**Background**

Warehouse operators still count pallets from lift trucks, which is slow and puts people at height. We are a small firm that builds stocktaking robots to order, each for one customer's halls. We need a wheeled robot with a 10 m camera mast that drives along a rack aisle and photographs every pallet label on one side.

**Goals**

- Photograph labels from 0.3 to 10 m high in one pass at 1 m/s, without stopping. At the resolution that reads a label, one picture covers 0.85 m of height.
- Work in unlit aisles.
- Run for 4 hours on a 48 V battery.
- Travel between aisles at 1.5 m/s, and turn back within a 4 m cross aisle.
- Let us set the camera heights for each customer's rack levels.

**Constraints**

- On a level floor the robot stays within a lane 1.2 m wide at every height, mast movement included.
- The mast stays plumb on floors that slope by up to 3 %, and stays up by itself if the power fails.
- With the mast down, the robot passes a door 3 m high and climbs a 10 % ramp.
- Mass: 300 kg at most. For delivery, no loose piece of the mast is longer than 3 m.
- A dead robot can be rolled away by hand.
- Customers' 48 V chargers have a two-pole 50 A plug with four pilot contacts; the robot must take it.
- People walk in the aisles: ISO 3691-4 applies.
- We expect to build 12 a year. Parts should cost no more than €45,000 a robot.

# The design

## What one pass asks for

At 1 m/s and with pictures 1 m wide, a single camera on a lift would have to travel 9.4 m up or down every second. So the cameras stand in a fixed line, 16 of them. The lowest lens is at 590 mm and the next eleven follow every 630 mm. Four more stand 575 mm apart up to 10 m. The largest gap, 755 mm, still leaves 95 mm of overlap in a 0.85 m picture.

## A mast that hangs

| Layout | At the brief's limits | Result |
|---|---|---|
| Rigid mast on the carrier | 3 % slope × 10 m = 0.3 m of lean | not plumb |
| Mast driven by motors at its foot | levels the foot, but acts far from the swaying top | rejected |
| Mast in a free gimbal, counterweight below, propellers near the top | free to 3°, or 5.2 % | chosen |

The gimbal sits at 1,500 mm. Three steel discs, 288 × 40 mm, weigh 61 kg and hang 870 mm below it: 53 kg m, against an estimated 45 kg m above. The mast therefore stands without power. If the carrier accelerates at 0.5 m/s², the 8 kg m of difference gives 4 N m, or 0.6 N at the propellers 6.29 m up. Each should give about 8 N.

The discs are bored 3 mm off centre and can be turned to trim the mast.

A rubber sleeve meets a plate at 3° of sway. The top lens then reaches 8,500 × sin 3° + 108 = 553 mm to the side. At 5° it would reach 849 mm and leave the lane.

## Three lengths and a telescope

With the telescope in, the removable mast measures 6.1 m. Two pieces would be 3.05 m each, so there are three, on spigots with pins and cross bolts. The longest is 2.32 m. The last three cameras ride on a telescope. It takes 1.3 m off that piece, which would otherwise be 3.63 m long, and off the folded robot.

The tubes are carbon, 50 × 1.5 mm. Aluminium would add 1.3 kg at a mean lever of 3.75 m and ask for about 6 kg more counterweight.

For doors the mast folds back by 90° onto a steel plate, between two plastic cheeks. Its foot rises in front, where two hooks fall in under it. With the mast lengths removed, the counterweight pulls 520 N m / 0.2035 m = 2.6 kN on the nearer hook. A hydraulic damper slows the mast if it is let go. That holds only for the complete mast (78 N m / 0.076 m = 1.0 kN): with the lengths removed, the damper would take 520 N m / 0.076 m = 6.8 kN, and it is rated for 1.8 kN. So a shoulder screw locks the outer hook: before a length comes off, it goes from its parking hole through the hook into the hanger, and stays there until all the lengths are back on. That hook can bear the counterweight alone, with 520 N m / 0.2665 m = 2.0 kN: about 75 MPa of bending in its 28 × 8 mm back, against a yield of 355. The screw takes a hex key and sits at 1,546 mm, so the front window reaches up to 1,570 mm; a label there, not yet drawn, must say when the screw must go into the hook and when it may come out.

## Four driven, steered corners

Steering only the front wheels by 21° on the 840 mm wheelbase needs about 5.5 m to turn back. Steering both axles needs about 3.3 m.

| Axis | Needed | Given |
|---|---|---|
| Wheels, 300 kg on 10 % with 2 % rolling drag | 352 N × 0.21 m = 74 N m in all | 4 × 28 N m; two wheels would give only 56 |
| Steering, wheels free to roll, friction 0.7 | 36 N m an axle straight ahead, about 54 at full lock | 40 N m, 80 peak; full lock draws on the peak |
| Telescope, three stages of about 0.33 kg and coiled leads | 25 N × 10 mm = 0.25 N m before friction | 0.5 N m |

Each hub holds a 300 W motor, a 25:1 cycloidal reducer, a brake and an encoder. The reducer takes 80 N m, but the motor's peak would give 4 × 25 × 0.9 = 90; its current must be limited to hold the drive to 75. Two 6005 bearings, 24 mm between centres, carry the wheel. At 75 kg a wheel the outer one takes 736 × 52/24 = 1.6 kN. A sideways slide at a friction of 0.7 adds 515 × 210/24 = 4.5 kN, which leaves little below the static rating of about 6.5 kN; the weight that shifts between wheels must still be worked in, and may call for larger bearings.

The drives reach in through the chassis walls, so the wheel arches are cut for their swing. Two posts at the end of each drive leave about 23 mm, too little to draw off a cup. The drive's cover therefore splits into two halves.

## Materials for twelve a year

A mould costing €8,000 would add €667 to each robot in its first year. The cost aim therefore rules out moulds for cases and covers.

| Pieces | Material | Process |
|---|---|---|
| Chassis floor, sides, ends | steel DC01, 3 mm | laser, deburr; floor and sides folded |
| Deck, console, covers | aluminium 5052, 4 and 2 mm | laser, deburr, fold |
| Axle plates, trestles, counterweight | steel S235 | laser, saw and weld, plasma |
| Pitman arms, lock plates, hooks | steel S355 | laser |
| Knuckles; hub carriers, motor housings | aluminium 6061 | mill; turn |
| Hub and rotor shafts, end shields | steel C45 | turn |
| Rim halves | steel DC01 | spin |
| Telescope tubes | aluminium 6063 | saw, drill |
| Camera cases, heads, drone hub, drive covers, recess | PA12 | powder printing |

Folding asks for flat facets and open corners. Every sheet is deburred between laser and folding, because the cut edges of covers and deck could cut hands. Printed sockets stand 0.5 mm off their tubes, and crush ribs centre them. Each steering arm is reamed with its own knuckle, so two dowels set the toe without matching two hole patterns.

Bought parts include the tyres, motors, reducers, battery, cameras, safety lidars and damper.

## Power and leads across moving joints

The battery holds 2,400 Wh. Using 90 % of it at an estimated mean of 530 W gives 4.1 h. It slides out through the left chassis door.

Three cables pass glands below the gimbal and rise in a slack loop to the mast. Each hub has one plug and a loop under the steering linkage. Coiled leads follow the telescope.

Normal driving and the propellers are enabled only while sensors find the mast upright and its stop bar shut. Folded, the robot creeps under an enabling button.

## Building and reaching it

The hub drives and axles are built on the bench, then bolted under the chassis. Deck, trestles and the deck's electrics follow, then the mast foot with its counterweight. The mast lengths go on complete with cameras, then the covers, and the camera post comes last. Hatches open on the computer and the deck's fuses. The lower telescope heads are screwed on, so that cords can be renewed.

## Check against the brief

| Target | Verdict |
|---|---|
| Labels 0.3 to 10 m | met: lenses 590 to 10,000 mm, largest gap 755 mm of the 850 in a picture |
| Pictures at 1 m/s, unlit | to be tested; 15 flash lamps |
| 4 h at 48 V | not shown: 4.1 h is an estimate, and a mean above 540 W would miss; loads to be added up, then tested |
| 1.5 m/s | met: 1.5 wheel turns a second × 1.32 m = 2.0 m/s |
| 4 m cross aisle | met: about 3.3 m |
| Camera heights by order | partly: clamped cases slide on the mast, but the post's lead holes must be drilled to suit, and the telescope's four stay evenly spaced |
| 1.2 m lane | 1.08 m at both sway stops with a straight mast, 1.10 with the telescope's play; whip and steering error to be worked out against the 0.1 m left, then tested |
| Plumb on 3 % | within the gimbal's range; control to be tested |
| Stands without power | by calculation; to be tested |
| 3 m door | met: 2.59 m |
| 10 % ramp | met on rated torque: 74 of 112 N m |
| 300 kg | 250 kg estimated; to be weighed |
| Loose pieces under 3 m | met: 2.32 m |
| Rolled by hand | a key frees the brakes for less than 49 minutes (36 Wh / 44 W), as the controllers draw on it too; their share to be worked out, push to be tested |
| Charger plug | socket has two 50 A poles and four pilot contacts; its circuit is for 30 A, fused at 40, so the chargers' current is open |
| ISO 3691-4 | to be assessed, with stopping distance, tipping and the stop circuit's performance level; lidars, safety edges, stop buttons and radio stop fitted |
| €45,000 | not costed, parts list to be priced; served by tool-free printing and folding, and by stock tyres and motors |

These weak spots stay open; the lamp resistors, the hook's lock and the power board's thermal spokes must be put right before release:

- The swinging parts' centre of gravity lies only about 0.1 m under the pivot. The mast's bending may leave 30 to 60 mm of that. The mast must be weighed and its bending worked out; if less is left, it needs more counterweight.
- Folded, the robot is 8.25 m long; your halls may lack the room.
- The hook's lock is set by hand. Only a label is planned to warn someone who leaves it out or takes it out too early; an interlock must keep the lengths on while it is out.
- With the brakes on, turning the wheels of a 300 kg robot needs about 85 N m an axle even straight ahead, above the 80 N m peak. The controllers must free the brakes before they steer.
- Play in the telescope can put the top lens about 19 mm aside.
- A lamp held on steadily overheats its resistor; it must only flash. A stuck trigger could still hold it on, so the resistor must be one that stands the steady load; its rating, and the heat it gives to the plastic around it, have to be worked out.
- The joint shells and lidar hoods run out in thin edges that carry no load.
- Two capacitor pins on the power board lack thermal spokes, which must be added.

The model still lacks the label and interlock for the hook's lock, the lamp resistors that stand the steady load and the missing thermal spokes.

Three questions to you: can the top four cameras keep their even 575 mm spacing in every hall, or do some racks need other heights up there? Do the chargers stay within 30 A? Is there room to move the folded robot?

design.py (build123d, millimetres) builds the pieces and their assembly, and ends with product, the parts list, where each made piece names the folder of its shop programs. Its other words: bodies: what moves as one, the first standing still; joins: how the copies of a body hold; joints: a tree, each at 0 in the pose drawn; stops: copies that meet at the end of a range; loops: pins that close a linkage; couples: gears, screws, belts and cables; followers: pushed along until they touch; rolls: how it runs on the floor; springs: their two ends; cables: drawn only; order: each copy with the way it comes from, and how far; show: about six seconds of the product at work; along: threaded on before the wire is fixed; yearly: how many are made in a year; spec: the ratings, loads, sizes and flows of such a product; drives: what moves each axis; tools: tool points with their payload; tolerances: datums, sizes and fits that matter, by piece. Part 1 of 7:

FILE: design.py
"""Stocktaking robot: a four-wheel-steered carrier with a 10 m camera mast that hangs in a gimbal and is kept plumb by four propellers."""

import math
from collections import namedtuple

from build123d import *


UP, DOWN, LEFT, RIGHT, FRONT, BACK = (0, 0, 1), (0, 0, -1), (-1, 0, 0), (1, 0, 0), (0, -1, 0), (0, 1, 0)
STANDING, HANGING = (Align.CENTER, Align.CENTER, Align.MIN), (Align.CENTER, Align.CENTER, Align.MAX)
HOME, HALF_TURN, FLIP = Location(), Rot(0, 0, 180), Rot(180, 0, 0)
ENDS = [HOME, HALF_TURN]  # front and rear, or left and right
SIGNS = (-1, 1)
CLEAR = {3: 3.4, 4: 4.5, 5: 5.5, 6: 6.6, 8: 9, 20: 21}  # clearance holes, by thread
PITCH = {3: 0.5, 4: 0.7, 5: 0.8, 6: 1, 8: 1.25, 10: 1.5, 20: 2.5}
CLINCH = {4: (5.4, 7.9, 2), 5: (6.4, 8.7, 2), 6: (8.7, 11, 4)}  # self-clinching nuts: hole, body, height
PILOT = 2.3  # for 2.9 tapping screws in PA12
LEAD_IN = 0.5
PCB_T = 1.6
PRINT_GAP, RIB_R = 0.5, 1  # sintered nylon stays this far off a tube on each side; crush ribs centre the tube, and gap-filling epoxy bonds it
Plug = namedtuple("Plug", "thread nose d length")  # keyed round connectors, pitch 1: the socket's threaded nose, and the plug's body
M8_PLUG, M12_PLUG, M17_PLUG = Plug(8, 8, 10, 32), Plug(12, 10, 15, 45), Plug(17, 9, 21, 42)  # IEC 61076-2-104 and -101, and a hybrid motor connector


def facing(at, way=UP):
    """A place whose z axis points that way; a screw there has its head on that side."""
    return Plane(at, z_dir=way).location


def core(d):
    """The stock drill for a thread."""
    return math.ceil(10 * (d - PITCH[d]) - 0.01) / 10


def bolt_circle(pcd, count, z, start=0, way=UP):
    return [Rot(0, 0, start + k * 360 / count) * facing((pcd / 2, 0, z), way) for k in range(count)]


def within(frames, places):
    return [frame * place for frame in frames for place in places]


def behind(places, depth):
    """The same places on the far side of a stack, facing away from it."""
    return within(places, [Pos(0, 0, -depth) * FLIP])


def on_left(places):
    return [place for place in places if place.position.X < 0]


def mirrored(places):
    return [facing((-p.position.X, p.position.Y, p.position.Z), (-(w := Plane(p).z_dir).X, w.Y, w.Z)) for p in places]


# Wheels. A drive's z axis points outward from the tyre's middle; turned profiles are rows of (diameter, from, to).
TYRE_D, TYRE_W, TYRE_WALL = 420, 100, 7
BEAD_D, RIM_W, RIM_FLANGE_D, RIM_T, RIM_R = 202, 62, 224, 2, 4  # rim for a 4.00-8 tyre
VALVE_Z, VALVE_HOLE = 15, 10
AXLE_Z, AXLE_Y, WHEEL_X = TYRE_D / 2, 420, 295
HUB_PILOT, WHEEL_PCD = 40, 68
WHEEL_BOLTS = bolt_circle(WHEEL_PCD, 5, RIM_T)
RIM_BOLTS = bolt_circle(178, 8, RIM_T, 22.5)  # they hold the halves against the tyre's 1.5 bar, with the wheel on or off

# Hub drive: 48 V frameless motor, 25:1 cycloidal reducer, brake and encoder
HUB_BEARING, ROTOR_BEARING, GIMBAL_BEARING = (25, 47, 12), (12, 24, 6), (12, 28, 8)  # 6005, 6901, 6001
TIGHT = 0.01  # a seat in aluminium that grips its bearing (K7), or a keyway its key (N9)
SEAL = (30, 47, 7)
RATIO, DRIVE_FLANGE_D, DRIVE_PCD = 25, 108, 97
KNUCKLE_OUT, KNUCKLE_IN, KING_Z = -55, -95, -75
CARRIER_NOSE, HUB_SEAT_OUT, HUB_SEAT_IN, CARRIER_D = -12, -22, -58, 60
REDUCER_D, REDUCER_FLOOR, REDUCER_SPLIT, REDUCER_FACE, MOTOR_PILOT = 80, -63, -82, -101, 50
MOTOR_D, MOTOR_FLANGE, STATOR_Z, SHIELD_Z, BRAKE_Z = 86, -109, -116, -146, -153
STATOR_D, STATOR_BORE, STACK, END_WINDING, ROTOR_BORE, AIR_GAP = 70, 51, 18, 5, 40, 0.6
BRAKE_D, BRAKE_L, BRAKE_PCD, BRAKE_HUB = 56, 29, 48, 14
ROTOR_FRONT, ROTOR_REAR, ROTOR_END = -109, -143, -170  # the bearings' shoulders, and the shaft's end
ENCODER_Z, ENCODER_D, ENCODER_PITCH, ENCODER_THREAD, SHIELD_PCD, PRELOAD_T = -188, 44, 34, 6, 78, 0.7
COVER_END, COVER_SKIRT, COVER_WALL, COVER_SCREW_Z = -200, -133, 3, -139  # in two halves, which come off to the front and the back with the drive in place
COVER_D = MOTOR_D + 2 * COVER_WALL
MAGNET_D, MAGNET_H, MAGNET_SUNK, MAGNET_SEAT, MAGNET_GRIP = 6, 3, 2, -184, 5
MAGNET_HOLDER = [(12, MAGNET_SEAT, ROTOR_END + MAGNET_GRIP)]
DRIVE_SOCKET, SOCKET_SEAT, SOCKET_SHANK, SOCKET_FLANGE = facing((48, 0, -168), RIGHT), (26, 7), (16, 13), (21, 3)  # diameters and lengths
LEAD_HOLE, LEAD_R = 8, 30
CIRCLIP_GROOVE, CIRCLIP_SLOT, CIRCLIP_T = 23.9, 1.3, 1.2  # DIN 471, 25 x 1.2
Key = namedtuple("Key", "width length shaft sunk z")  # DIN 6885 A
HUB_KEY, INPUT_KEY, BRAKE_KEY = Key(6, 16, 20, 3.5, -72), Key(3, 10, 10, 1.8, -91), Key(2, 8, 8, 1.2, -159)  # two hub keys: 200 MPa at 75 N m
HUB_SHAFT = [(19.98, REDUCER_SPLIT + 1, REDUCER_FLOOR), (25, REDUCER_FLOOR, HUB_SEAT_OUT), (30, HUB_SEAT_OUT, -10), (88, -10, -RIM_T), (HUB_PILOT, -RIM_T, 4)]
CARRIER = [(CARRIER_D - 0.05, HUB_SEAT_IN + 0.2, KNUCKLE_OUT), (DRIVE_FLANGE_D, KNUCKLE_OUT, -45), (CARRIER_D, -45, CARRIER_NOSE)]
CARRIER_BORE = [(47 - TIGHT, HUB_SEAT_IN + 0.2, HUB_SEAT_OUT), (41, HUB_SEAT_OUT, -19.5), (47 - TIGHT, -19.5, CARRIER_NOSE)]
SPACER_Z = (HUB_SEAT_IN + HUB_BEARING[2], HUB_SEAT_OUT - HUB_BEARING[2])
SPACER, SPACER_BORE = [(46.9, *SPACER_Z)], [(41, *SPACER_Z)]
INNER_SPACER, INNER_SPACER_BORE = [(30, *SPACER_Z)], [(HUB_BEARING[0] + 0.1, *SPACER_Z)]
MOTOR_HOUSING = [(MOTOR_D, SHIELD_Z, MOTOR_FLANGE), (DRIVE_FLANGE_D, MOTOR_FLANGE, REDUCER_FACE), (MOTOR_PILOT - 0.05, REDUCER_FACE, REDUCER_FACE + 1.8)]
MOTOR_BORE = [(STATOR_D + 0.05, SHIELD_Z, STATOR_Z), (67, STATOR_Z, ROTOR_FRONT), (24 - TIGHT, ROTOR_FRONT, ROTOR_FRONT + 6), (19, ROTOR_FRONT + 6, REDUCER_FACE + 1.8)]
SHIELD = [(MOTOR_D, BRAKE_Z, SHIELD_Z), (STATOR_D, SHIELD_Z, ROTOR_REAR)]
PRELOAD_Z = ROTOR_REAR - ROTOR_BEARING[2] - PRELOAD_T
SHIELD_BORE = [(19, BRAKE_Z, PRELOAD_Z), (24, PRELOAD_Z, ROTOR_REAR)]
ROTOR_SHAFT = [(7.98, ROTOR_END, ROTOR_REAR - 8), (12, ROTOR_REAR - 8, ROTOR_REAR), (15, ROTOR_REAR, STATOR_Z - STACK - 2), (ROTOR_BORE - 0.03, STATOR_Z - STACK - 2, STATOR_Z + 2),
               (43, STATOR_Z + 2, STATOR_Z + 4), (15, STATOR_Z + 4, ROTOR_FRONT), (12, ROTOR_FRONT, ROTOR_FRONT + 8), (9.98, ROTOR_FRONT + 8, REDUCER_SPLIT - 2)]
DRIVE_BOLTS = bolt_circle(DRIVE_PCD, 4, MOTOR_FLANGE, 45, DOWN)
BRAKE_SCREWS = bolt_circle(BRAKE_PCD, 3, BRAKE_Z - BRAKE_L, 90, DOWN)
SHIELD_SCREWS = bolt_circle(SHIELD_PCD, 3, BRAKE_Z, 90, DOWN)
COVER_SCREWS = [Rot(0, 0, j * 10) * facing((COVER_D / 2, 0, COVER_SCREW_Z), RIGHT) for j in SIGNS]
ENCODER_SCREWS, ENCODER_RISE = bolt_circle(ENCODER_PITCH, 2, ENCODER_Z - PCB_T, way=DOWN), BRAKE_Z - BRAKE_L - ENCODER_Z  # it stands on the brake's back

# Axle and steering, about the axle's middle; +y points to the robot's centre
KING_X = WHEEL_X + KING_Z
KNUCKLE_W, KNUCKLE_H, KNUCKLE_FLAT, KNUCKLE_SLOPE, KNUCKLE_R = 112, 117.6, 56, 42, 8.5
EAR_TIP, EAR_TOP, EAR_H, EAR_SCREW, EAR_PITCH = 96, 28, 20, 74, 20
EAR_DOWEL, EAR_DOWEL_PITCH, EAR_DOWEL_D = 89, 24, 6  # two dowels set the arm, and so the toe, and take the tie rod's pull
AXLE_T, AXLE_GAP, AXLE_W, AXLE_BODY, AXLE_TIP = 8, 124, 120, 150, 22
BUSH = (10, 16, 10, 22, 3)  # bore, outside, length, flange, flange thickness
ARM_T, ARM_REACH, ARM_INSET = 12, 135, 60  # the inset gives the inner wheel its larger angle
LINK_Z, TIE_T, TIE_W, PITMAN_T, PITMAN_PIN = EAR_TOP + ARM_T, 6, 28, 25, 20
TIE_L = KING_X - ARM_INSET - PITMAN_PIN
STEER_D, STEER_L, STEER_PILOT, STEER_PCD, STEER_RANGE = 80, 150, 50, 70, 21
STEER_SEAT, PITMAN_WASHER_T = 23.5, 4  # the shaft ends inside the pitman arm, so that the washer clamps the arm on the thinnest plate too
STEER_KEY = Key(6, 22, 20, 3.5, LINK_Z - STEER_SEAT / 2)  # 200 MPa at 80 N m
AXLE_TOP = AXLE_GAP / 2 + AXLE_T
AXLE_POST_D, AXLE_POST_Y, POST_PILOT, POST_PILOT_L, POST_THREAD, AXLE_WASHER_T = 25, 42, 12, 6, 22, 4  # the posts' pilots line the king pins' bushes up
AXLE_POST = [(POST_PILOT - 0.04, -AXLE_GAP / 2 - POST_PILOT_L, -AXLE_GAP / 2), (AXLE_POST_D, -AXLE_GAP / 2, AXLE_GAP / 2), (POST_PILOT - 0.04, AXLE_GAP / 2, AXLE_GAP / 2 + POST_PILOT_L)]
PITMAN_HEEL, PITMAN_TIP = (22, -22), (PITMAN_PIN + 15, ARM_REACH + 16)
PITMAN_TAPER = math.atan2(PITMAN_TIP[0] - PITMAN_HEEL[0], PITMAN_TIP[1] - PITMAN_HEEL[1])
PITMAN_FLANK, FULL_LOCK = PITMAN_HEEL[0] * math.cos(PITMAN_TAPER) - PITMAN_HEEL[1] * math.sin(PITMAN_TAPER), PITMAN_TAPER + math.radians(STEER_RANGE)
AXLE_POST_X = round((PITMAN_FLANK + AXLE_POST_D / 2 + AXLE_POST_Y * math.sin(FULL_LOCK)) / math.cos(FULL_LOCK), 1)  # at full lock the pitman arm's flank meets a post
AXLE_POSTS = [(i * AXLE_POST_X, j * AXLE_POST_Y) for i in SIGNS for j in SIGNS]
STEER_SCREWS = bolt_circle(STEER_PCD, 4, AXLE_GAP / 2, 45, DOWN)
AXLES = within(ENDS, [Pos(0, -AXLE_Y, AXLE_Z)])
CORNERS = within(AXLES, [Plane((i * WHEEL_X, 0, 0), x_dir=(0, i, 0), z_dir=(i, 0, 0)).location for i in SIGNS])
INBOARD = [corner * side for corner, side in zip(CORNERS, 2 * ENDS[::-1])]  # each drive, turned so that +x points to the robot's centre

# Chassis
CHASSIS_X, CHASSIS_Y, CHASSIS_LOW, CHASSIS_TOP, CHASSIS_T, LID_T = 147, 565, 130, 460, 3, 2
CHASSIS_FLANGE, END_FLANGE, RAIL_X = 35, 28, 128
ARCH_OUT, ARCH_IN, ARCH_Z = 525, 245, AXLE_Z + AXLE_TOP
AXLE_BOLT_Y, SIDE_SLOT = 38, (365, 415, 24, 56)  # slot: y, z, width, height
FLOOR_Y, SHELF_Y, SHELF_Z, TRAY_FLANGE = 240, 235, 345, 25
FLOOR_TOP = CHASSIS_LOW + TRAY_FLANGE
BATTERY, BATTERY_NOTCH = (270, 360, 160), (80, 70, 40)  # its plug lies in a notch, within reach of the left door
BATTERY_PLUG = ((BATTERY_NOTCH[0] - BATTERY[0]) / 2, BATTERY[1] / 2 - BATTERY_NOTCH[1] + 8, FLOOR_TOP + BATTERY[2] - BATTERY_NOTCH[2] / 2)
DOOR_Y, DOOR_LOW, DOOR_TOP, DOOR_LAP, DOOR_T = 192, FLOOR_TOP - 1, 420, (20, 6, 12), 2  # the battery slides out here, between the tyres; lap: at the sides, below, above
DOOR_VENT = ((10, 180), (365, 408))
DOOR_SCREWS = [facing((-CHASSIS_X - DOOR_T, j * (DOOR_Y + 11), z), LEFT) for j in SIGNS for z in (175, 290, 405)]
BATTERY_SCREWS = [facing((i * 100, j * 140, FLOOR_TOP - CHASSIS_T), DOWN) for i in SIGNS for j in SIGNS]
FLOOR_SCREWS = [facing((-CHASSIS_X, y, CHASSIS_LOW + 9), LEFT) for y in (-180, 0, 180)]
SHELF_SCREWS = [facing((-CHASSIS_X, j * (SHELF_Y - 10), SHELF_Z - 12), LEFT) for j in SIGNS]
CLIP_X, CLIP_Y, CLIP_BORE, CLIP_BAND, CLIP_W, CLIP_SCREW_X = 60, 228, 9, 1.2, 10, 13  # they grip the hub drives' cables
CLIPS = within(ENDS, [Pos(i * CLIP_X, -CLIP_Y, FLOOR_TOP) for i in SIGNS])
CLIP_SCREWS = within(CLIPS, [Pos(CLIP_SCREW_X, 0, 2 * CLIP_BAND)])
SHELF_WAY, SHELF_WAY_D = (-5, 210), 40
SHELF_WAYS = [Pos(SHELF_WAY[0], j * SHELF_WAY[1], SHELF_Z + CHASSIS_T) for j in SIGNS]
END_SCREWS = [facing((i * 131, -CHASSIS_Y, z), FRONT) for i in SIGNS for z in (215, 285, 305, 442)]
AXLE_BOLTS = [facing((i * RAIL_X, j * AXLE_BOLT_Y, AXLE_TOP + CHASSIS_T)) for i in SIGNS for j in SIGNS]
LID_SCREWS = [facing((i * RAIL_X, j * 540, CHASSIS_TOP + LID_T)) for i in SIGNS for j in SIGNS]
SONARS = [facing((i * 48, -CHASSIS_Y, 294), FRONT) for i in SIGNS]
SONAR_D, REMOTE_AERIAL = 18, facing((-55, -CHASSIS_Y, 436), FRONT)
SONAR_UNIT, SONAR_UNIT_Z, SONAR_THREAD = (44, 20), 310, 6  # side and depth of the sonars' amplifier
SONAR_UNIT_SCREWS = [facing((x, -CHASSIS_Y, SONAR_UNIT_Z + rise), FRONT) for x, rise in ((-15, -12), (0, 12), (15, -12))]
TRUNK_D, LID_TRUNKS = 60, [(-30, 0), (60, 0)]  # cable ways for power and for data

# Bumpers and lidars
BUMPER_Z, BUMPER_T, BUMPER_X, BUMPER_Y, BUMPER_BAR, BUMPER_LUG, EDGE_H, EDGE_DEEP = 187, 4, 330, 687, 32, 40, 36, 50
LIDAR_Y, LIDAR_W, LIDAR_H = 625, 102, 116
GUARD_Z, GUARD_T, GUARD_RIM = 58, 3, 30
GUARD_POST = [(16, GUARD_Z + GUARD_T, BUMPER_Z - BUMPER_T)]
GUARD_POSTS, GUARD_THREAD = [(i * x, -y) for i in SIGNS for x, y in ((105, 600), (75, 618))], 16
HOOD_W, HOOD_BULGE, HOOD_H, HOOD_WALL, HOOD_BOSS = 250, 35, 75, 3, 4
EDGE_SCREWS = [facing((x, BUMPER_T - BUMPER_Y, BUMPER_Z - 24), BACK) for x in (-300, -170, 170, 300)]
EDGE_HOLE = 5.8  # ISO 273 coarse, for the M5 threads of the safety edge's long rail
BUMPER_SCREWS = [facing((i * 90, CHASSIS_T - CHASSIS_Y, BUMPER_Z - 26), BACK) for i in SIGNS]
LIDAR_SCREWS = [facing((i * 30, -y, BUMPER_Z)) for i in SIGNS for y in (586, 657)]
HOOD_SCREWS = [facing((i * x, -CHASSIS_Y - HOOD_BOSS, z), FRONT) for i in SIGNS for x, z in ((63, 238), (110, 223))]
EDGE_LEAD, EDGE_LEAD_D = (62, -582), 8
LIDAR_PLUG_X, LIDAR_PLUG_Y, LIDAR_PLUG_HOLE, LIDAR_LEAD_Z, EDGE_LEAD_Z, END_WAY_D = 13, 585, 18, 247, 208, 20  # each lead has a grommet that its plug passes
LIDAR_SOCKETS = [Pos(i * LIDAR_PLUG_X, -LIDAR_PLUG_Y, BUMPER_Z - BUMPER_T) for i in SIGNS]
END_WAYS = [facing((x, -CHASSIS_Y, z), FRONT) for x, z in ((-LIDAR_PLUG_X, LIDAR_LEAD_Z), (LIDAR_PLUG_X, LIDAR_LEAD_Z), (EDGE_LEAD[0], EDGE_LEAD_Z))]
EDGE_WAY = Pos(*EDGE_LEAD, BUMPER_Z)

# Deck and console
BEARER_Y, BEARER_X, BEARER_W, BEARER_H, BEARER_WALL = 175, 260, 40, 70, 4
LID_TOP = CHASSIS_TOP + LID_T
DECK_Z, DECK_T, DECK_FLANGE = LID_TOP + BEARER_H, 4, 53
DECK_TOP = DECK_Z + DECK_T
PILLAR_D, PILLAR_WALL = 25, 3
NUT_PLATE = (100, 26, 10)  # lies in the bearer, under each foot of the frame
PILLAR_BOLTS = [facing((i * RAIL_X, j * AXLE_Y, DECK_TOP)) for i in SIGNS for j in SIGNS]
BEARER_SCREWS = [facing((i * RAIL_X, -BEARER_Y, LID_TOP + BEARER_WALL)) for i in SIGNS]
CONSOLE_X, CONSOLE_KNEE, CONSOLE_NOSE, CONSOLE_Y, STANDOFF_L = 345, 600, 277, 705, 50
COVER_T = 2  # all covers are folded from 2 mm sheet
CONSOLE_TOP = DECK_TOP + STANDOFF_L + COVER_T
CONSOLE_POSTS = [(i * x, -y) for i in SIGNS for x, y in ((146, 645), (300, 545))]
CONSOLE_STOP, RESET_BUTTON = (0, -660), (-200, -660)
STOP_HOLE, RESET_D = 22.3, 22  # 22 mm panel hole
START_BUTTON, START_D = Pos(73, -662, CONSOLE_TOP), 12
KEYPAD_AT, KEYPAD, KEYPAD_BACK = Pos(-75, -650, CONSOLE_TOP), (96, 76, 2), (70, 50, 14)
DECK_TRUNKS, CONSOLE_TRUNK = [(-245, 0), (245, 0)], (0, -590)
DECK_WAYS = [Pos(x, y, DECK_TOP) for x, y in DECK_TRUNKS + [CONSOLE_TRUNK]]

# Covers, drawn on the left or at the front left
BODY_X, BODY_Y, BODY_LOW, BODY_TOP, BODY_R, NICHE_X, NICHE_Y = 405, 505, 540, 1155, 20, 165, 360
LIP, LIP_SCREW = 28, 15  # screwing flanges, and their screws' distance from the corner
SLOT_X, CENTRE_LOW = 57, 805  # the mast's foot swings out through the slot, the counterweight below it
REAR_SLOT_X = 90  # the mast and its loom fold down through this one
SHOULDER_X, SHOULDER_TOP, SHOULDER_TOP_Y, SHOULDER_ROOF = 262, 1630, 272, 115
SHOULDER_LEAN = math.degrees(math.atan2(NICHE_Y - SHOULDER_TOP_Y, SHOULDER_TOP - BODY_TOP))
SHOULDER_FACE = Pos(0, -NICHE_Y, BODY_TOP) * Rot(90 - SHOULDER_LEAN, 0, 0)
WINDOW_X, WINDOW_LOW, WINDOW_TOP, WINDOW_R = 125, 1375, 1570, 25  # the hook's lock is reached through it
EDGE_TRIM, EDGE_TRIM_AT = (10, 170, 2), 110  # on the front slot's edges: depth, length, wall; its middle's place up the face
TOWER_X, TOWER_TOP, TOWER_FOOT_Y, TOWER_TOP_Y, TOWER_ROOF = 157, 2570, 247, 120, 55
TOWER_WINDOW = (2378, 170, 175)  # z, width, height
TOWER_LEAN = math.degrees(math.atan2(TOWER_FOOT_Y - TOWER_TOP_Y, TOWER_TOP - SHOULDER_TOP))
TOWER_FACE = Pos(0, -TOWER_FOOT_Y, SHOULDER_TOP) * Rot(90 - TOWER_LEAN, 0, 0)
VENT = [(-467, 1100), (-457, 839), (-233, 1100)]
VENT_PITCH, VENT_SLOT, VENT_LAP = 10, 4, 10
HATCH_Y, HATCH_Z, HATCH_W, HATCH_H, HATCH_LAP = 342, 855, 285, 270, 26
GRIP_SLOT = (18, 1000, 10, 110)  # y, z, width, height
RECESS_X, RECESS_Z, RECESS_W, RECESS_H, RECESS_DEEP, RECESS_WALL, RECESS_LAP = -303, 1036, 126, 166, 24, 3, 7
RECESS_FLOOR = COVER_T - BODY_Y + RECESS_DEEP
ISOLATOR, CHARGE_SOCKET = facing((-272, RECESS_FLOOR, 1088), FRONT), Plane((-335, RECESS_FLOOR, 1072), x_dir=RIGHT, z_dir=FRONT).location
SPINDLE_TIP, HANDLE_SEAT = 32, 40
CHARGE_H, CHARGE_PITCH = 16, 20
SOCKET_CAP, CAP_STRAP, SOCKET_CAP_AT = (30, 28, 14), 9, CHARGE_SOCKET * Pos(17, -112, 36) * Rot(0, 0, 10)  # its dust cap hangs on a strap
CHARGE_SCREWS = within([CHARGE_SOCKET], bolt_circle(CHARGE_PITCH, 2, CHARGE_H))
DEPTH_CAMERA, DEPTH_PITCH = Plane((325, -BODY_Y, 622), x_dir=RIGHT, z_dir=FRONT).location, 60
RELEASE_SWITCH, RELEASE_L = facing((-285, BODY_Y, 1000), BACK), 40  # frees the four brakes, so that a dead robot can be pushed
HOUSING_STOP, TOWER_AERIAL, WHIP = (-345, -150, BODY_TOP), facing((-TOWER_X, -140, 2120), LEFT), Pos(-359, -400, BODY_TOP)
PANEL_SCREWS = [facing((LIP_SCREW - BODY_X, -BODY_Y, z), FRONT) for z in (570, 847, 1120)]
PANEL_FOOT_SCREWS = [facing((-x, LIP_SCREW - BODY_Y, DECK_TOP + COVER_T)) for x in (200, 350)]
PANEL_TOP_SCREWS = [facing((-200, LIP_SCREW + 2 - BODY_Y, BODY_TOP))]
CENTRE_SCREWS = [facing((COVER_T - NICHE_X, LIP_SCREW - NICHE_Y, z), RIGHT) for z in (CENTRE_LOW + 35, BODY_TOP - 35)]
SKIRT_SCREWS = [facing((-BODY_X, y, 570), LEFT) for y in (-446, -188, 188, 446)]
HATCH_SCREWS = [facing((-BODY_X - COVER_T, HATCH_Y + i * (HATCH_W - HATCH_LAP) / 2, HATCH_Z + j * (HATCH_H - HATCH_LAP) / 2), LEFT) for i in SIGNS for j in SIGNS]
SHOULDER_SCREWS = [facing((-SHOULDER_X - LIP_SCREW + COVER_T, y, BODY_TOP + COVER_T)) for y in (-300, 0, 300)]
TOWER_SCREWS = [facing((-TOWER_X - LIP_SCREW + COVER_T, y, SHOULDER_TOP + COVER_T)) for y in (-200, 0, 200)]
FACE_SCREWS = within([TOWER_FACE], [facing((-TOWER_X, rise, -LIP_SCREW), LEFT) for rise in (195, 545, 895)])


def all_round(places):
    """Places at the front left, at all four corners: front left, front right, rear right, rear left."""
    return within(ENDS, places + mirrored(places))


# Support frame and gimbal
PIVOT_Z, SWING, FOLD = 1500, 3, 90
BEAM, BEAM_WALL, BEAM_X, BEAM_Y = 50, 3, 105, 272
LEG, LEG_WALL, LEG_X, FOOT_T, FOOT_L, FOOT_W, FOOT_PITCH = 30, 2, 205, 6, 104, 50, 76
LEG_LOW, LEG_TOP = DECK_TOP + FOOT_T, PIVOT_Z - BEAM / 2
LEG_LEAN = math.degrees(math.atan2(LEG_X - BEAM_X, LEG_TOP - LEG_LOW))
LEG_L = math.hypot(LEG_X - BEAM_X, LEG_TOP - LEG_LOW)
RUNG, RUNG_WALL, RUNG_Z = 20, 3, 1112
RUNG_X = LEG_X - (RUNG_Z - LEG_LOW) * math.tan(math.radians(LEG_LEAN))
LIMITER_Z, LIMITER_T, LIMITER_FRONT, LIMITER_BACK = RUNG_Z + RUNG / 2, 4, 150, 152
MOUTH_X, PRONG_X, PRONG_Y, PRONG_FLARE = 34, 110, 352, (25, 35)  # the prongs guide the mast's foot while it folds
GLAND_D, GLANDS = 16, [Pos(x, 132, LIMITER_Z + LIMITER_T) for x in (-72, -46, -20)]  # they grip the mast's cables below the loop
BUFFER_D, BUFFER_H, BUFFER_RISE = 66, 170, 20  # the sleeve runs between the prongs to their tips, and keeps the counterweight off the covers
STOP_R = (PIVOT_Z - LIMITER_Z) * math.tan(math.radians(SWING)) + BUFFER_D / 2 / math.cos(math.radians(SWING))
BAR_TAIL, BAR_TIP, BAR_W, BAR_T, BAR_SLOT, BAR_TRAVEL, BAR_WASHER_T = -148, 62, 36, 8, 10.3, 100, 1.5
BAR_Y = -STOP_R - BAR_W / 2
BAR_PINS = [Pos(x, BAR_Y, LIMITER_Z + LIMITER_T) for x in (-124, -84)]
PLUNGER_X, PLUNGER_D, PLUNGER_L, PLUNGER_PIN, PLUNGER_LIFT = 46, 12, 20, 6, 6  # M12 x 1.5 index plunger: the bar's handle, and its lock when shut and when drawn
PLUNGER = Pos(PLUNGER_X, BAR_Y, LIMITER_Z + LIMITER_T + PLUNGER_L + 0.5)
PLUNGER_HOLES = [Pos(PLUNGER_X - drawn, BAR_Y, LIMITER_Z + LIMITER_T) for drawn in (0, BAR_TRAVEL)]
BAR_SENSOR, BAR_SENSOR_L = Pos(BAR_TIP - 6, BAR_Y + 11, LIMITER_Z + LIMITER_T), 30  # M8 x 1, under the shut bar's tip
LOCK_Y, LOCK_W, LOCK_T, BEAM_SLEEVE = 235, 50, 10, (10, 1.5)  # sleeve: diameter, wall
CHEEK_H, CHEEK_END, CHEEK_PLAY = 11, 60, 0.3  # two cheeks on each lock plate make a 90 degree V for the folded mast
CHEEK_SCREWS = [facing((52, j * 14, -CHEEK_H), DOWN) for j in SIGNS]
RING_H, INNER_D, INNER_W, INNER_FLAT, OUTER_D, OUTER_BORE, OUTER_FLAT = 40, 88, 76, 42, 136, 92, 64
PIN_SHOULDER, PIN_WAY, BLOCK_PITCH, RING_DOWEL = 16, 22, 52, (8, 70)
PITCH_BEARING, FLOATING_SHOULDER = (12, 37, 12), 20  # 1301, self-aligning by 3 degrees; the right one locates the mast, the left one floats on a longer pin
BLOCK = [(68, 0, 14)]
GIMBAL_SEAT = (GIMBAL_BEARING[1] - TIGHT, GIMBAL_BEARING[2])
BLOCK_BORE = [(PITCH_BEARING[1] - TIGHT, 0, PITCH_BEARING[2]), (PIN_WAY, PITCH_BEARING[2], BLOCK[0][2])]
BLOCK_SCREWS = bolt_circle(BLOCK_PITCH, 2, -BEAM_WALL, way=DOWN)  # their heads are inside the beam
FOOT_BOLTS = [facing((-LEG_X + i * FOOT_PITCH / 2, j * BEARER_Y, LEG_LOW)) for j in SIGNS for i in SIGNS]
LIMITER_SCREWS = [facing((-RUNG_X, y, LIMITER_Z + LIMITER_T)) for y in (-30, 30)]
LOCK_SCREWS = [facing((i * BEAM_X, 0, LOCK_T)) for i in SIGNS]
PIVOT = Pos(0, 0, PIVOT_Z)
BLOCKS = within(ENDS, [Plane((BEAM / 2 - BEAM_X, 0, PIVOT_Z), x_dir=BACK, z_dir=RIGHT).location])
LOCK_PLATES = within([PIVOT, PIVOT * FLIP], [Pos(0, -LOCK_Y, BEAM / 2)])  # above in front, below behind

# Fold catch: two hooks hang on the front lock plate, each by itself. The rising foot pushes them aside, and they fall in under it; it must be lifted 2 mm off their seat to free them.
# Either one bears the counterweight with the mast's lengths taken off, and presses the plate onto the beams.
HANGER, HANGER_PITCH, HANGER_THREAD = (60, 52, 22), 40, 16
HOOK_T, HOOK_OPEN, HOOK_THROAT, HOOK_SAG, HOOK_ROOF, HOOK_LIP, HOOK_BACK = 8, 35, 52, 7, 31, -12, 54  # about the folded tube's axis; the sag lets the lip pass under the foot as the counterweight bends it
HOOK_Z, HOOK_Y, HOOK_BOSS, HOOK_PIN_HOLE = BEAM / 2 + LOCK_T + HANGER[2] / 2, HANGER[1] / 2 + BAR_WASHER_T, 14, 10.1
HOOK_REST_D, HOOK_REST_L, HOOK_REST_X = 10, 20, 44  # a spacer on each hook rests on the plate
HOOK_REST_Z = BEAM / 2 + LOCK_T + HOOK_REST_D / 2
CATCH = PIVOT * Pos(0, -LOCK_Y, 0)
HOOK_PINS = [facing((0, j * HANGER[1] / 2, HOOK_Z), (0, j, 0)) for j in SIGNS]
# Before a length of the mast comes off, a shoulder screw goes from its parking hole through the outer hook into the hanger; drawn parked, clear of the hook's swing
HOOK_LOCKED, HOOK_PARKED = [facing((x, -HANGER[1] / 2, z), FRONT) for x, z in ((20, HOOK_Z), (-22, HOOK_Z - 4))]
HOOK_LOCK_HOLE = 11
HANGER_SCREWS = [Pos(i * HANGER_PITCH / 2, 0, LOCK_T + HANGER[2]) for i in SIGNS]

# Fold damper, about the pivot: it lets the mast rise slowly, and folds freely. Its crank stands at dead centre while the mast is upright, so that it leaves the gimbal free.
# The lever's tail is the flag of the upright sensor.
LEVER_X, LEVER_T, LEVER_H, LEVER_SCREW_Y, LUG_R = 40, 12, 20, 34, 13
CRANK, ANCHOR = (75, 25), (252, 84)  # y, z; in line with the pivot
DAMPER_D, DAMPER_BODY, DAMPER_ROD, DAMPER_EYE, DAMPER_STROKE = 22, 160, 8, (10.05, 20, 16), 100  # eye: bore, outside, width
DAMPER_L = math.dist(CRANK, ANCHOR)
STAY_T, STAY_SCREWS_Y, BEAM_FACE = 8, (140, 180, 215), BEAM_X - BEAM / 2
CRANK_PIN, ANCHOR_PIN = facing((LEVER_X + LEVER_T, *CRANK), RIGHT), facing((BEAM_FACE - STAY_T - AXLE_WASHER_T, *ANCHOR), LEFT)
DAMPER = PIVOT * Plane((LEVER_X + LEVER_T + DAMPER_EYE[2] / 2, *ANCHOR), x_dir=RIGHT, z_dir=(0, -ANCHOR[0], -ANCHOR[1])).location
LEVER_SCREWS = [facing((LEVER_X + LEVER_T / 2, j * LEVER_SCREW_Y, -RING_H / 2), DOWN) for j in SIGNS]
STAY_SCREWS = [facing((BEAM_FACE + BEAM_WALL, y, 0), RIGHT) for y in STAY_SCREWS_Y]
FLAG_Y, FLAG_W, SENSOR_D, SENSOR_L, SENSOR_GAP = -75, 26, 12, 80, 2  # M12 x 1; the flag covers it to 5 degrees, and has left it at 15
SENSOR_SEAT = facing((BEAM_FACE, FLAG_Y, 0), LEFT)
UPRIGHT_SENSOR = PIVOT * facing((LEVER_X + LEVER_T + SENSOR_GAP, FLAG_Y, 0), LEFT)

# Mast
MAST_D, MAST_FIT, FOOT_WALL, CARBON_WALL = 50, 0.1, 4, 1.5
MAST_LOW, FIRST_JOINT, JOINT_PITCH, DRONE_Z = 760, 2695, 1890, 7790
JOINTS_Z = [FIRST_JOINT + k * JOINT_PITCH for k in range(3)]
COLLAR_H, SPIGOT_L = 6, 100
SPIGOT = [(46.9, -SPIGOT_L, -COLLAR_H / 2), (49.4, -COLLAR_H / 2, COLLAR_H / 2), (46.9, COLLAR_H / 2, SPIGOT_L)]
FOOT_SPIGOT = [(41.7, *SPIGOT[0][1:]), *SPIGOT[1:]]
SPIGOT_BORE, FOOT_SPIGOT_BORE = [(42, -SPIGOT_L, SPIGOT_L)], [(34, -SPIGOT_L, SPIGOT_L)]
FERRULE_D, FERRULE_L = 55, 60  # bonded on each carbon tube's lower end, against splitting
FERRULE, FERRULE_BORE = ([(d, COLLAR_H / 2, COLLAR_H / 2 + FERRULE_L)] for d in (FERRULE_D, MAST_D + MAST_FIT))
JOINT_PIN_D, JOINT_PIN_L, JOINT_PIN_Z, NOTCH_W, NOTCH_DEEP = 4, 50, 5.5, 4.1, 5.5  # a length goes on only with its notch over the spigot's pin
JOINT_PIN, JOINT_BOLT, JOINT_BOLT_HOLE = facing((FERRULE_D / 2, 0, JOINT_PIN_Z), RIGHT), facing((0, FERRULE_D / 2, 35), BACK), 5.2
PLUG, PLUG_THREAD, PLUG_BOLT = [(49.4, -8, 0), (41.7, 0, 80)], 44, 65
DISC_D, DISC_T, DISC_LOW, DISCS, ROD_L, ROD_TOP = 288, 40, 570, 3, 240, 788  # counterweight
DISC_BORE, TRIM, TOMMY_D, TOMMY_MARK_D, TOMMY_DEEP = 20.5, 3, 12, 14, 30  # each disc hangs off centre towards its larger tommy hole, and is turned by a bar in its rim until the mast is plumb
TOMMY_HOLES = [Pos(-TRIM, 0, DISC_T / 2) * Rot(0, 0, 60 * k) * facing((-DISC_D / 2, 0, 0), LEFT) for k in range(6)]
EGG_D, EGG_END_D, EGG_H, SHELL_WALL, SHELL_GAP, NECK_L, NECK_WALL = 144, 90, 216, 1.6, 0.5, 20, 5
BOX_W, BOX_DEEP, BOX_LOW, BOX_TOP, BOX_R = 164, 122, -95, 140, 16
SHELL_SCREW_X, SHELL_SCREW_IN, SHELL_SEAT, SHELL_RIB = 49, 28, 4, (-18, -13)
# The loom runs up the side that faces away from the cameras; a lane is a cable's diameter and its place
LOOM_X, LEAD_D, LOOM_SLOT = -33, 3, ((28.3, 41.5), 24.6)
DRONE_LANE, CAMERA_LANE, ETHERNET_LANE = (9, LOOM_X, 0), (7, LOOM_X, 8.2), (5, LOOM_X, -7.2)
LEAD_LANES = [(LEAD_D, LOOM_X - 6.3, y) for y in (-6, -3, 0, 3, 6)]
SPARE_LANE = (LEAD_D, LOOM_X - 1.5, -6)  # where the Ethernet cable has ended
PHASE_LANES = [(5, LOOM_X, y) for y in (8, 3, -2, -7)]  # above the speed controller
TIE_BAND, TIE_BAND_W, TIE_BELOW_LENS, MORE_TIES_Z = 1.2, 4.8, 90, [1850, 2300, 7645]
COLLAR_WALL, COLLAR_L, SLIT, LUG_W, LUG_Y = 3, 22, 2, 10, 33
HOLDER_X, HOLDER_T, HOLDER_W, HOLDER_PITCH, HOLDER_GRIP, HOLDER_LUG, HOLDER_BOSS = 49, 3, 30, 80, 70, 60, 7
SWITCH_Z, SPEED_BOX_Z, WINCH_BOX_Z, PILOT_Z = [4800, 6690], 7070, 7370, [1575, 1670]

# Cameras and lamps, about the lens's height on the tube's axis; they look along +x
FIRST_LENS, LENS_PITCH = 590, 630
LENS_Z = [FIRST_LENS + k * LENS_PITCH for k in range(12)]
POST_X, POST_LOW, POST_TOP, POST_WALL, POST_CLAMP_Z = 440, 525, 2585, 2, (780, 1080)
POST_CLAMP_W, POST_CLAMP_H, POST_CLAMP_PITCH, POST_INLET_Z, POST_WASHER_T = 86, 30, 66, 700, 1.6
CASE_BACK, CASE_FRONT, CASE_W, CASE_LOW, CASE_TOP, CASE_WALL = 27, 62, 52, -35, 105, 1.6
CASE_COLLAR_Z, CASE_LEAD_X, CASE_LEAD_Z, CASE_LEAD_D, LAMP_LEAD_D = 20, 39, 60, 8, 5
CAMERA_W, CAMERA_T, CAMERA_PITCH, LENS_D, LENS_TIP, LENS_HOLE = 42, 3, 34, 22, 108, 24
BOARD_W, BOARD_LOW, BOARD_TOP = CASE_W - 4, CASE_LOW + 2, CASE_TOP - 2
BOARD_X, BOARD_SCREW_Z, CAMERA_PLUG, LAMP_PLUG = CASE_FRONT - PCB_T, 90, (0, 36), (12, 78)
CAMERA_SCREWS = [facing((CASE_FRONT, i * CAMERA_PITCH / 2, j * CAMERA_PITCH / 2), RIGHT) for i in SIGNS for j in SIGNS]
BOARD_SCREWS = [facing((CASE_FRONT, i * CAMERA_PITCH / 2, BOARD_SCREW_Z), RIGHT) for i in SIGNS]
LAMP_D, LAMP_X, LAMP_PITCH, LAMP_RISE = 38, 32, 28, 350
TOP_LAMP_RISE, HEAD_LAMP, HEAD_LAMP_LEAD = 160, Pos(60 - LAMP_X, 47, 60), (45, 28)  # the lamps under the drone and on the telescope's heads
LAMP_SCREWS = [facing((LAMP_X + PCB_T, i * LAMP_PITCH / 2, 0), RIGHT) for i in SIGNS]
COLLAR_SCREW = facing((-LUG_W / 2, LUG_Y, 0), LEFT)
POST_BOLTS = [facing((2 * POST_X - BODY_X, j * POST_CLAMP_PITCH / 2, z), RIGHT) for z in POST_CLAMP_Z for j in SIGNS]
POST_INLET, LEADS_HOLE = facing((BODY_X, 0, POST_INLET_Z), RIGHT), 12
LEAD_BUSH, LEAD_BUSH_SUNK = (CASE_LEAD_D, LEADS_HOLE, 4), 0.8  # it lines each outlet of the post, sunk so that the collars slide over it
GUSSET_T, GUSSET_Y, GUSSET_TOE, GUSSET_TOP, GUSSET_FOOT = 3, 51, 300, 1125, 45  # it backs the wall that carries the post
GUSSET_SCREWS = [Pos(x, -22, DECK_TOP + GUSSET_T) for x in (320, 370)]

# Drone; an arm's z axis points outward
HUB_D, HUB_LOW, HUB_SEAT, HUB_TOP, HUB_FLANGE_D, HUB_FLANGE_T, HUB_PCD = 62, -29, 16, 31, 88, 10, 76
TUBE_D, TUBE_WALL, TUBE_FROM, TUBE_TO, TUBE_SCREW_IN, PLUG_L, MOUNT_T, TUBE_LEAD = 32, 1, 38, 165, 11, 20, 3, 80
MOTOR_FACE, PROP_SEAT, PROP_HUB, PROP_D, PROP_PCD = TUBE_TO + MOUNT_T, 20.5, 7, 178, 19
MOUNT_BORE, ARM_INLET_D, PHASE_X = 25.5, 12, -7.5
HUB_UNIT_D, HUB_UNIT_H, HUB_NOTCH, HUB_NOTCH_WAY = 36, 12, (4, 7), Rot(0, 0, -112.5)  # a second inertial unit lies in the hub, where the thrust acts; notch for its lead: width, depth
HUB_SCREW = facing((HUB_D / 2, 0, -15), RIGHT)  # it sets the arms square to the gimbal while the hub's glue cures
ARMS = [Pos(0, 0, DRONE_Z) * Rot(0, 0, 45 + 90 * k) * Plane((0, 0, 0), x_dir=UP, z_dir=RIGHT).location for k in range(4)]
TUBE_SCREWS = [facing((0, TUBE_D / 2, z), BACK) for z in (TUBE_FROM + TUBE_SCREW_IN, TUBE_TO - TUBE_SCREW_IN)]
PROP_MOTOR_SCREWS = bolt_circle(PROP_PCD, 4, TUBE_TO, 45, DOWN)

# Telescope, drawn raised
REACH, HEAD_PITCH = 10000, 575
HEAD_Z = [REACH - (3 - k) * HEAD_PITCH for k in range(4)]
STROKE = HEAD_PITCH - (CASE_TOP - CASE_LOW)  # of each of the three stages
SECTIONS = [(40, 2), (30, 1), (22, 1), (15, 1)]  # square tube: side, wall
GROOVE_W, GROOVE_DEEP = 20, 0.7
HEAD_CAP, HEAD_SLEEVE, HEAD_GUIDE, HEAD_WALL, SLIDER_L, SLIDER_FLOOR, SLIDE_PLAY = 5, 30, 15, 2, 95, 3, 0.6
SECTION_TOP = CASE_TOP - HEAD_CAP
SLIDER_LOW = SECTION_TOP - HEAD_GUIDE - SLIDER_L
SECTION_L = HEAD_PITCH + SECTION_TOP - SLIDER_LOW - SLIDER_FLOOR
STAND_Z, STAND_T, STAND_H = DRONE_Z + HUB_TOP, 7, 42
BASE_SECTION_L = HEAD_Z[0] + SECTION_TOP - STAND_Z - STAND_T
CORD_D, CORD_WAY, CORD_SIDES, CORD_EYE, KNOT_IN, KNOT_D = 1.2, 4, (180, 90, 270), 2, 5, 4.5
HEAD_SCREW_L, HEAD_SCREW_IN, KEEPER_GAP, KEEPER_T = 13, 10, 0.4, 2
# One lead runs from head to head, as a coiled cord that stays taut: 100 long when free, 104 with the telescope in and 539 with it out
COIL_CORD, COIL_D, COIL_TURNS, COIL_TAIL = 4, 14, 25, 22
COIL_X, COIL_Y, COIL_LUG_Z, COIL_LUG_T, COIL_LEAD_Z = (0, 20, 40), -44, 14, 8, 0  # each coil has a lane of its own
HEAD_SEATS = [(COIL_X[2], COIL_X[0]), COIL_X[:2], COIL_X[1:], COIL_X[2:]]  # in each head's lug: for the lead that comes, and for the one that goes on
COIL_L = HEAD_PITCH + COIL_LUG_T
HEAD_SWITCH, HEAD_SWITCH_Z = (7, 26, 45), 35  # in each head but the top one: it serves the camera and passes the lead on
HOME_AT, HOME_D, HOME_L = (56, -31), 6, 20  # a reed switch in the base head finds the next head's magnet when the telescope is in
PULLEY_R, PULLEY_Z, PULLEY_W, PULLEY_PIN, PULLEY_PIN_L = 7, CASE_TOP + 9, 6, 3, 16
CORD_R = [(SECTIONS[k][0] - 2 * SECTIONS[k][1] + SECTIONS[k + 1][0]) / 4 for k in range(3)]  # the middle of the gap between two sections
PULLEY, PULLEY_GROOVE = [(2 * PULLEY_R + 1, -PULLEY_W / 2, PULLEY_W / 2)], (2 * PULLEY_R - CORD_D, -1, 1)
PULLEY_BORE = PULLEY_PIN + 0.1
DRUM_R, DRUM_Z, WINCH_Y, WINCH_WALL = 10, 39, 14, 3
DRUM, DRUM_GROOVE, DRUM_SCREW = [(28, 6.5, 21.5)], (2 * DRUM_R - CORD_D, 8, 20), 10.5
DRUM_BORE = [(6.05, *DRUM[0][1:])]
WINCH = Plane((-CORD_R[0] - 2 * PULLEY_R - DRUM_R, WINCH_Y, DRUM_Z), x_dir=DOWN, z_dir=FRONT).location
WINCH_SCREWS = [facing((x, j * 9, WINCH_WALL)) for x in (-25, 8) for j in SIGNS]
STAND, STAND_HOLES, STAND_WASHER_T = Pos(0, 0, STAND_Z), bolt_circle(HUB_PCD, 4, STAND_T), 0.8

# Electric units: width, depth, height; each has an ear at both ends and its sockets on +x
EAR_L, EAR_T, SOCKET_L = 14, 3, 8
CONTROLLER, CONTACTOR, FUSE_BOX, FUSE_BLOCK = (100, 105, 36), (50, 60, 62), (32, 70, 30), (50, 110, 34)
CONVERTER, SAFETY_RELAY, COMPUTER, NETWORK = (105, 190, 60), (100, 100, 110), (115, 220, 75), (90, 130, 50)
PRECHARGE, BRAKE_RESERVE = (44, 34, 30), (56, 70, 100)
MAST_SWITCH, SPEED_BOX, PILOT_BOX = (54, 66, 40), (60, 66, 36), (40, 66, 16)
SHELF_TOP = SHELF_Z + CHASSIS_T

UNITS = {
    "Motor controller": (CONTROLLER, [Pos(80, y, SHELF_TOP) * HALF_TURN for y in (-135, 0, 135)]),
    "Contactor": (CONTACTOR, [Pos(-105, -150, SHELF_TOP)]),
    "Drive fuses": (FUSE_BLOCK, [Pos(-105, -15, SHELF_TOP)]),
    "Main fuse": (FUSE_BOX, [Pos(-105, 168, SHELF_TOP)]),
    "Drive precharge": (PRECHARGE, [Pos(-105, 86, SHELF_TOP)]),
    "Deck fuses": (FUSE_BLOCK, [Pos(-215, 400, DECK_TOP) * HALF_TURN]),
    "Drone contactor": (CONTACTOR, [Pos(-215, 270, DECK_TOP) * HALF_TURN, Pos(-338, 236, DECK_TOP)]),
    "Drone precharge": (PRECHARGE, [Pos(-340, 440, DECK_TOP)]),
    "Charge contactor": (CONTACTOR, [Pos(-215, -410, DECK_TOP) * HALF_TURN]),
    "Brake reserve": (BRAKE_RESERVE, [Pos(-215, -285, DECK_TOP) * HALF_TURN]),
    "Converter": (CONVERTER, [Pos(-338, y, DECK_TOP) for y in (-330, -70)]),
    "Safety relay": (SAFETY_RELAY, [Pos(-338, 125, DECK_TOP)]),
    "Computer": (COMPUTER, [Pos(330, HATCH_Y, DECK_TOP) * HALF_TURN]),
    "Network unit": (NETWORK, [Pos(340, 110, DECK_TOP) * HALF_TURN]),
}
POWER_BOARD, POWER_AT, POWER_RISE = (80, 120), Pos(-340, HATCH_Y, DECK_TOP), 10  # its fuses are under the left hatch, the computer under the right
POWER_ROWS, POWER_IN_X, POWER_OUT_X = (-42, -26, -10, 12, 28, 44), -24, 22  # its plugs, all of 24 V: three branches from each converter
POWER_POSTS = [Pos(i * (POWER_BOARD[0] / 2 - 5), j * (POWER_BOARD[1] / 2 - 5), 0) for i in SIGNS for j in SIGNS]


def ear_screws(size):
    return [Pos(0, j * (size[1] + EAR_L) / 2, EAR_T) for j in SIGNS]


def unit_screws(*names):
    return [place for name in names for place in within(UNITS[name][1], ear_screws(UNITS[name][0]))]


def ports(size, count, rows, pitch):
    """M8 sockets on a unit's +x face, in staggered rows."""
    w, _, h = size
    return [facing((w / 2, (k - (count - 1) / 2) * pitch / rows, h * (k % rows + 0.5) / rows), RIGHT) for k in range(count)]


SHELF_UNITS = ("Motor controller", "Contactor", "Drive fuses", "Main fuse", "Drive precharge")
DECK_UNITS = ("Deck fuses", "Drone contactor", "Drone precharge", "Charge contactor", "Brake reserve", "Converter", "Safety relay", "Computer", "Network unit")
PORTS = {"Safety relay": ports(SAFETY_RELAY, 18, 4, 18), "Network unit": ports(NETWORK, 13, 2, 18), "Mast switch": ports(MAST_SWITCH, 8, 2, 15)}


# Features


def drill(places, d, depth, start=0):
    """Holes into the work at each place, beginning so far below it."""
    with Locations(*within(places, [Pos(0, 0, -start)])):
        Cylinder(d / 2, depth, align=HANGING, mode=Mode.SUBTRACT)


def tap_blind(places, d, depth, start=0):
    """Tapped holes with three pitches of core hole below the thread."""
    drill(places, d, depth, start)
    drill(places, core(d), depth + 3 * PITCH[d], start)


def boss(places, d, depth, start=0):
    with Locations(*within(places, [Pos(0, 0, -start)])):
        Cylinder(d / 2, depth, align=HANGING)


def round_bar(d, low, high, mode=Mode.ADD):
    with Locations((0, 0, min(low, high))):
        Cylinder(d / 2, abs(high - low), align=STANDING, mode=mode)


def block(xs, ys, zs, mode=Mode.ADD):
    with Locations(tuple(sum(span) / 2 for span in (xs, ys, zs))):
        Box(*(abs(b - a) for a, b in (xs, ys, zs)), mode=mode)


def about(width, middle=0):
    return middle - width / 2, middle + width / 2


def contour(rows, inside=False, lead_in=LEAD_IN):
    """The corners (r, z) of a turned profile, with a chamfer on each edge that stands out."""
    points, way = [], -1 if inside else 1
    for k, (d, low, high) in enumerate(rows):
        for z, other, into in ((low, k - 1, 1), (high, k + 1, -1)):
            step = way * (d - rows[other][0]) / 2 if 0 <= other < len(rows) else math.inf
            size = min(lead_in, step / 2)
            points += [(d / 2 - way * size, z), (d / 2, z + into * size)][::into] if step > 0 else [(d / 2, z)]
    return points


def turned(outside, inside=None, lead_in=LEAD_IN):
    """The half section of a turned piece, to revolve about z."""
    bore = contour(inside, True, lead_in) if inside else [(0, outside[0][1]), (0, outside[-1][2])]
    with BuildSketch(Plane.XZ) as half:
        Polygon(*contour(outside, False, lead_in), *bore[::-1], align=None)
    return half.sketch


def groove(d, low, high, outside):
    """The section of a groove whose floor has diameter d, to revolve about z."""
    with BuildSketch(Plane.XZ) as half:
        with Locations((d / 2, low)):
            Rectangle((outside - d) / 2 + 1, high - low, align=(Align.MIN, Align.MIN))
    return half.sketch


def key_place(key):
    """The floor of a shaft's keyway, on its +y side."""
    return Plane((0, key.shaft / 2 - key.sunk, key.z), x_dir=UP, z_dir=BACK).location


def keyway(key):
    with BuildSketch(Plane(key_place(key))) as slot:
        SlotOverall(key.length, key.width - TIGHT)
    return slot.sketch


def keyed_bore(key, low, high):
    round_bar(key.shaft, low, high, Mode.SUBTRACT)
    block(about(key.width), (0, key_top(key)), (low, high), Mode.SUBTRACT)


def key_top(key):
    return key.shaft / 2 - key.sunk + key.width + 0.2


Fold = namedtuple("Fold", "length ends angle radius", defaults=((0, 0), 90, None))
CORNER_GAP = 0.5


def folded(plane, outline, t, folds):
    """Sheet t thick on the plane, with flanges. outline: outside sizes, anticlockwise. folds: for an edge, the flange's outside
    length (negative: away from the plane's normal), how far it stops short of the edge's ends, its angle and its inside radius."""
    count, corners = len(outline), [Vector(p) for p in outline]
    along = [(corners[(k + 1) % count] - corners[k]).normalized() for k in range(count)]
    outward = [way.cross(Vector(UP)) for way in along]
    setback = [((folds[k].radius or t) + t) * math.tan(math.radians(folds[k].angle / 2)) if k in folds else 0 for k in range(count)]
    flat = [corners[k] + (along[k] * setback[k - 1] - along[k - 1] * setback[k]) / along[k - 1].cross(along[k]).Z for k in range(count)]
    with BuildPart() as sheet:
        with BuildSketch(plane):
            Polygon(*[(p.X, p.Y) for p in flat], align=None)
        extrude(amount=t)
        for k, fold in folds.items():
            r, side, turn, after = fold.radius or t, math.copysign(1, fold.length), math.radians(fold.angle), (k + 1) % count
            start = flat[k] + along[k] * (fold.ends[0] + CORNER_GAP * ((k - 1) % count in folds))
            end = flat[after] - along[k] * (fold.ends[1] + CORNER_GAP * (after in folds))
            inner, outer = ([Vector(radius * math.sin(a), t / 2 + side * (r + t / 2 - radius * math.cos(a))) for a in (0, turn / 2, turn)] for radius in (r, r + t))
            leg = Vector(math.cos(turn), side * math.sin(turn)) * (abs(fold.length) - setback[k])
            across = plane.from_local_coords(outward[k]) - plane.origin
            with BuildSketch(Plane(plane.from_local_coords(end), x_dir=across, z_dir=across.cross(plane.z_dir))):
                with BuildLine():
                    ThreePointArc(*inner)
                    Polyline(inner[2], inner[2] + leg, outer[2] + leg, outer[2])
                    ThreePointArc(*outer)
                    Line(outer[0], inner[0])
                make_face()
            extrude(amount=(end - start).length)
    return sheet.part


def oblong(xs, ys):
    """Corners of a rectangle; its edges are 0 below, 1 right, 2 above and 3 left."""
    return [(xs[0], ys[0]), (xs[1], ys[0]), (xs[1], ys[1]), (xs[0], ys[1])]


def both_halves(right):
    """An outline that is symmetric about x = 0, from its right half."""
    return right + [(-x, y) for x, y in right[::-1]]


def square_tube(width, height, wall, r=0):
    with BuildSketch() as tube:
        if r:
            RectangleRounded(width, height, r)
            RectangleRounded(width - 2 * wall, height - 2 * wall, r - wall, mode=Mode.SUBTRACT)
        else:
            Rectangle(width, height)
            Rectangle(width - 2 * wall, height - 2 * wall, mode=Mode.SUBTRACT)
    return tube.sketch


def square_socket(side, low):
    """The section of a printed socket for a square tube, with two crush ribs on each side."""
    with BuildSketch(Plane.XY.offset(low)) as socket:
        Rectangle(side + 2 * PRINT_GAP, side + 2 * PRINT_GAP)
        with PolarLocations(side / 2 + RIB_R, 4):
            with GridLocations(0, 0.7 * side, 1, 2):
                Circle(RIB_R, mode=Mode.SUBTRACT)
    return socket.sketch
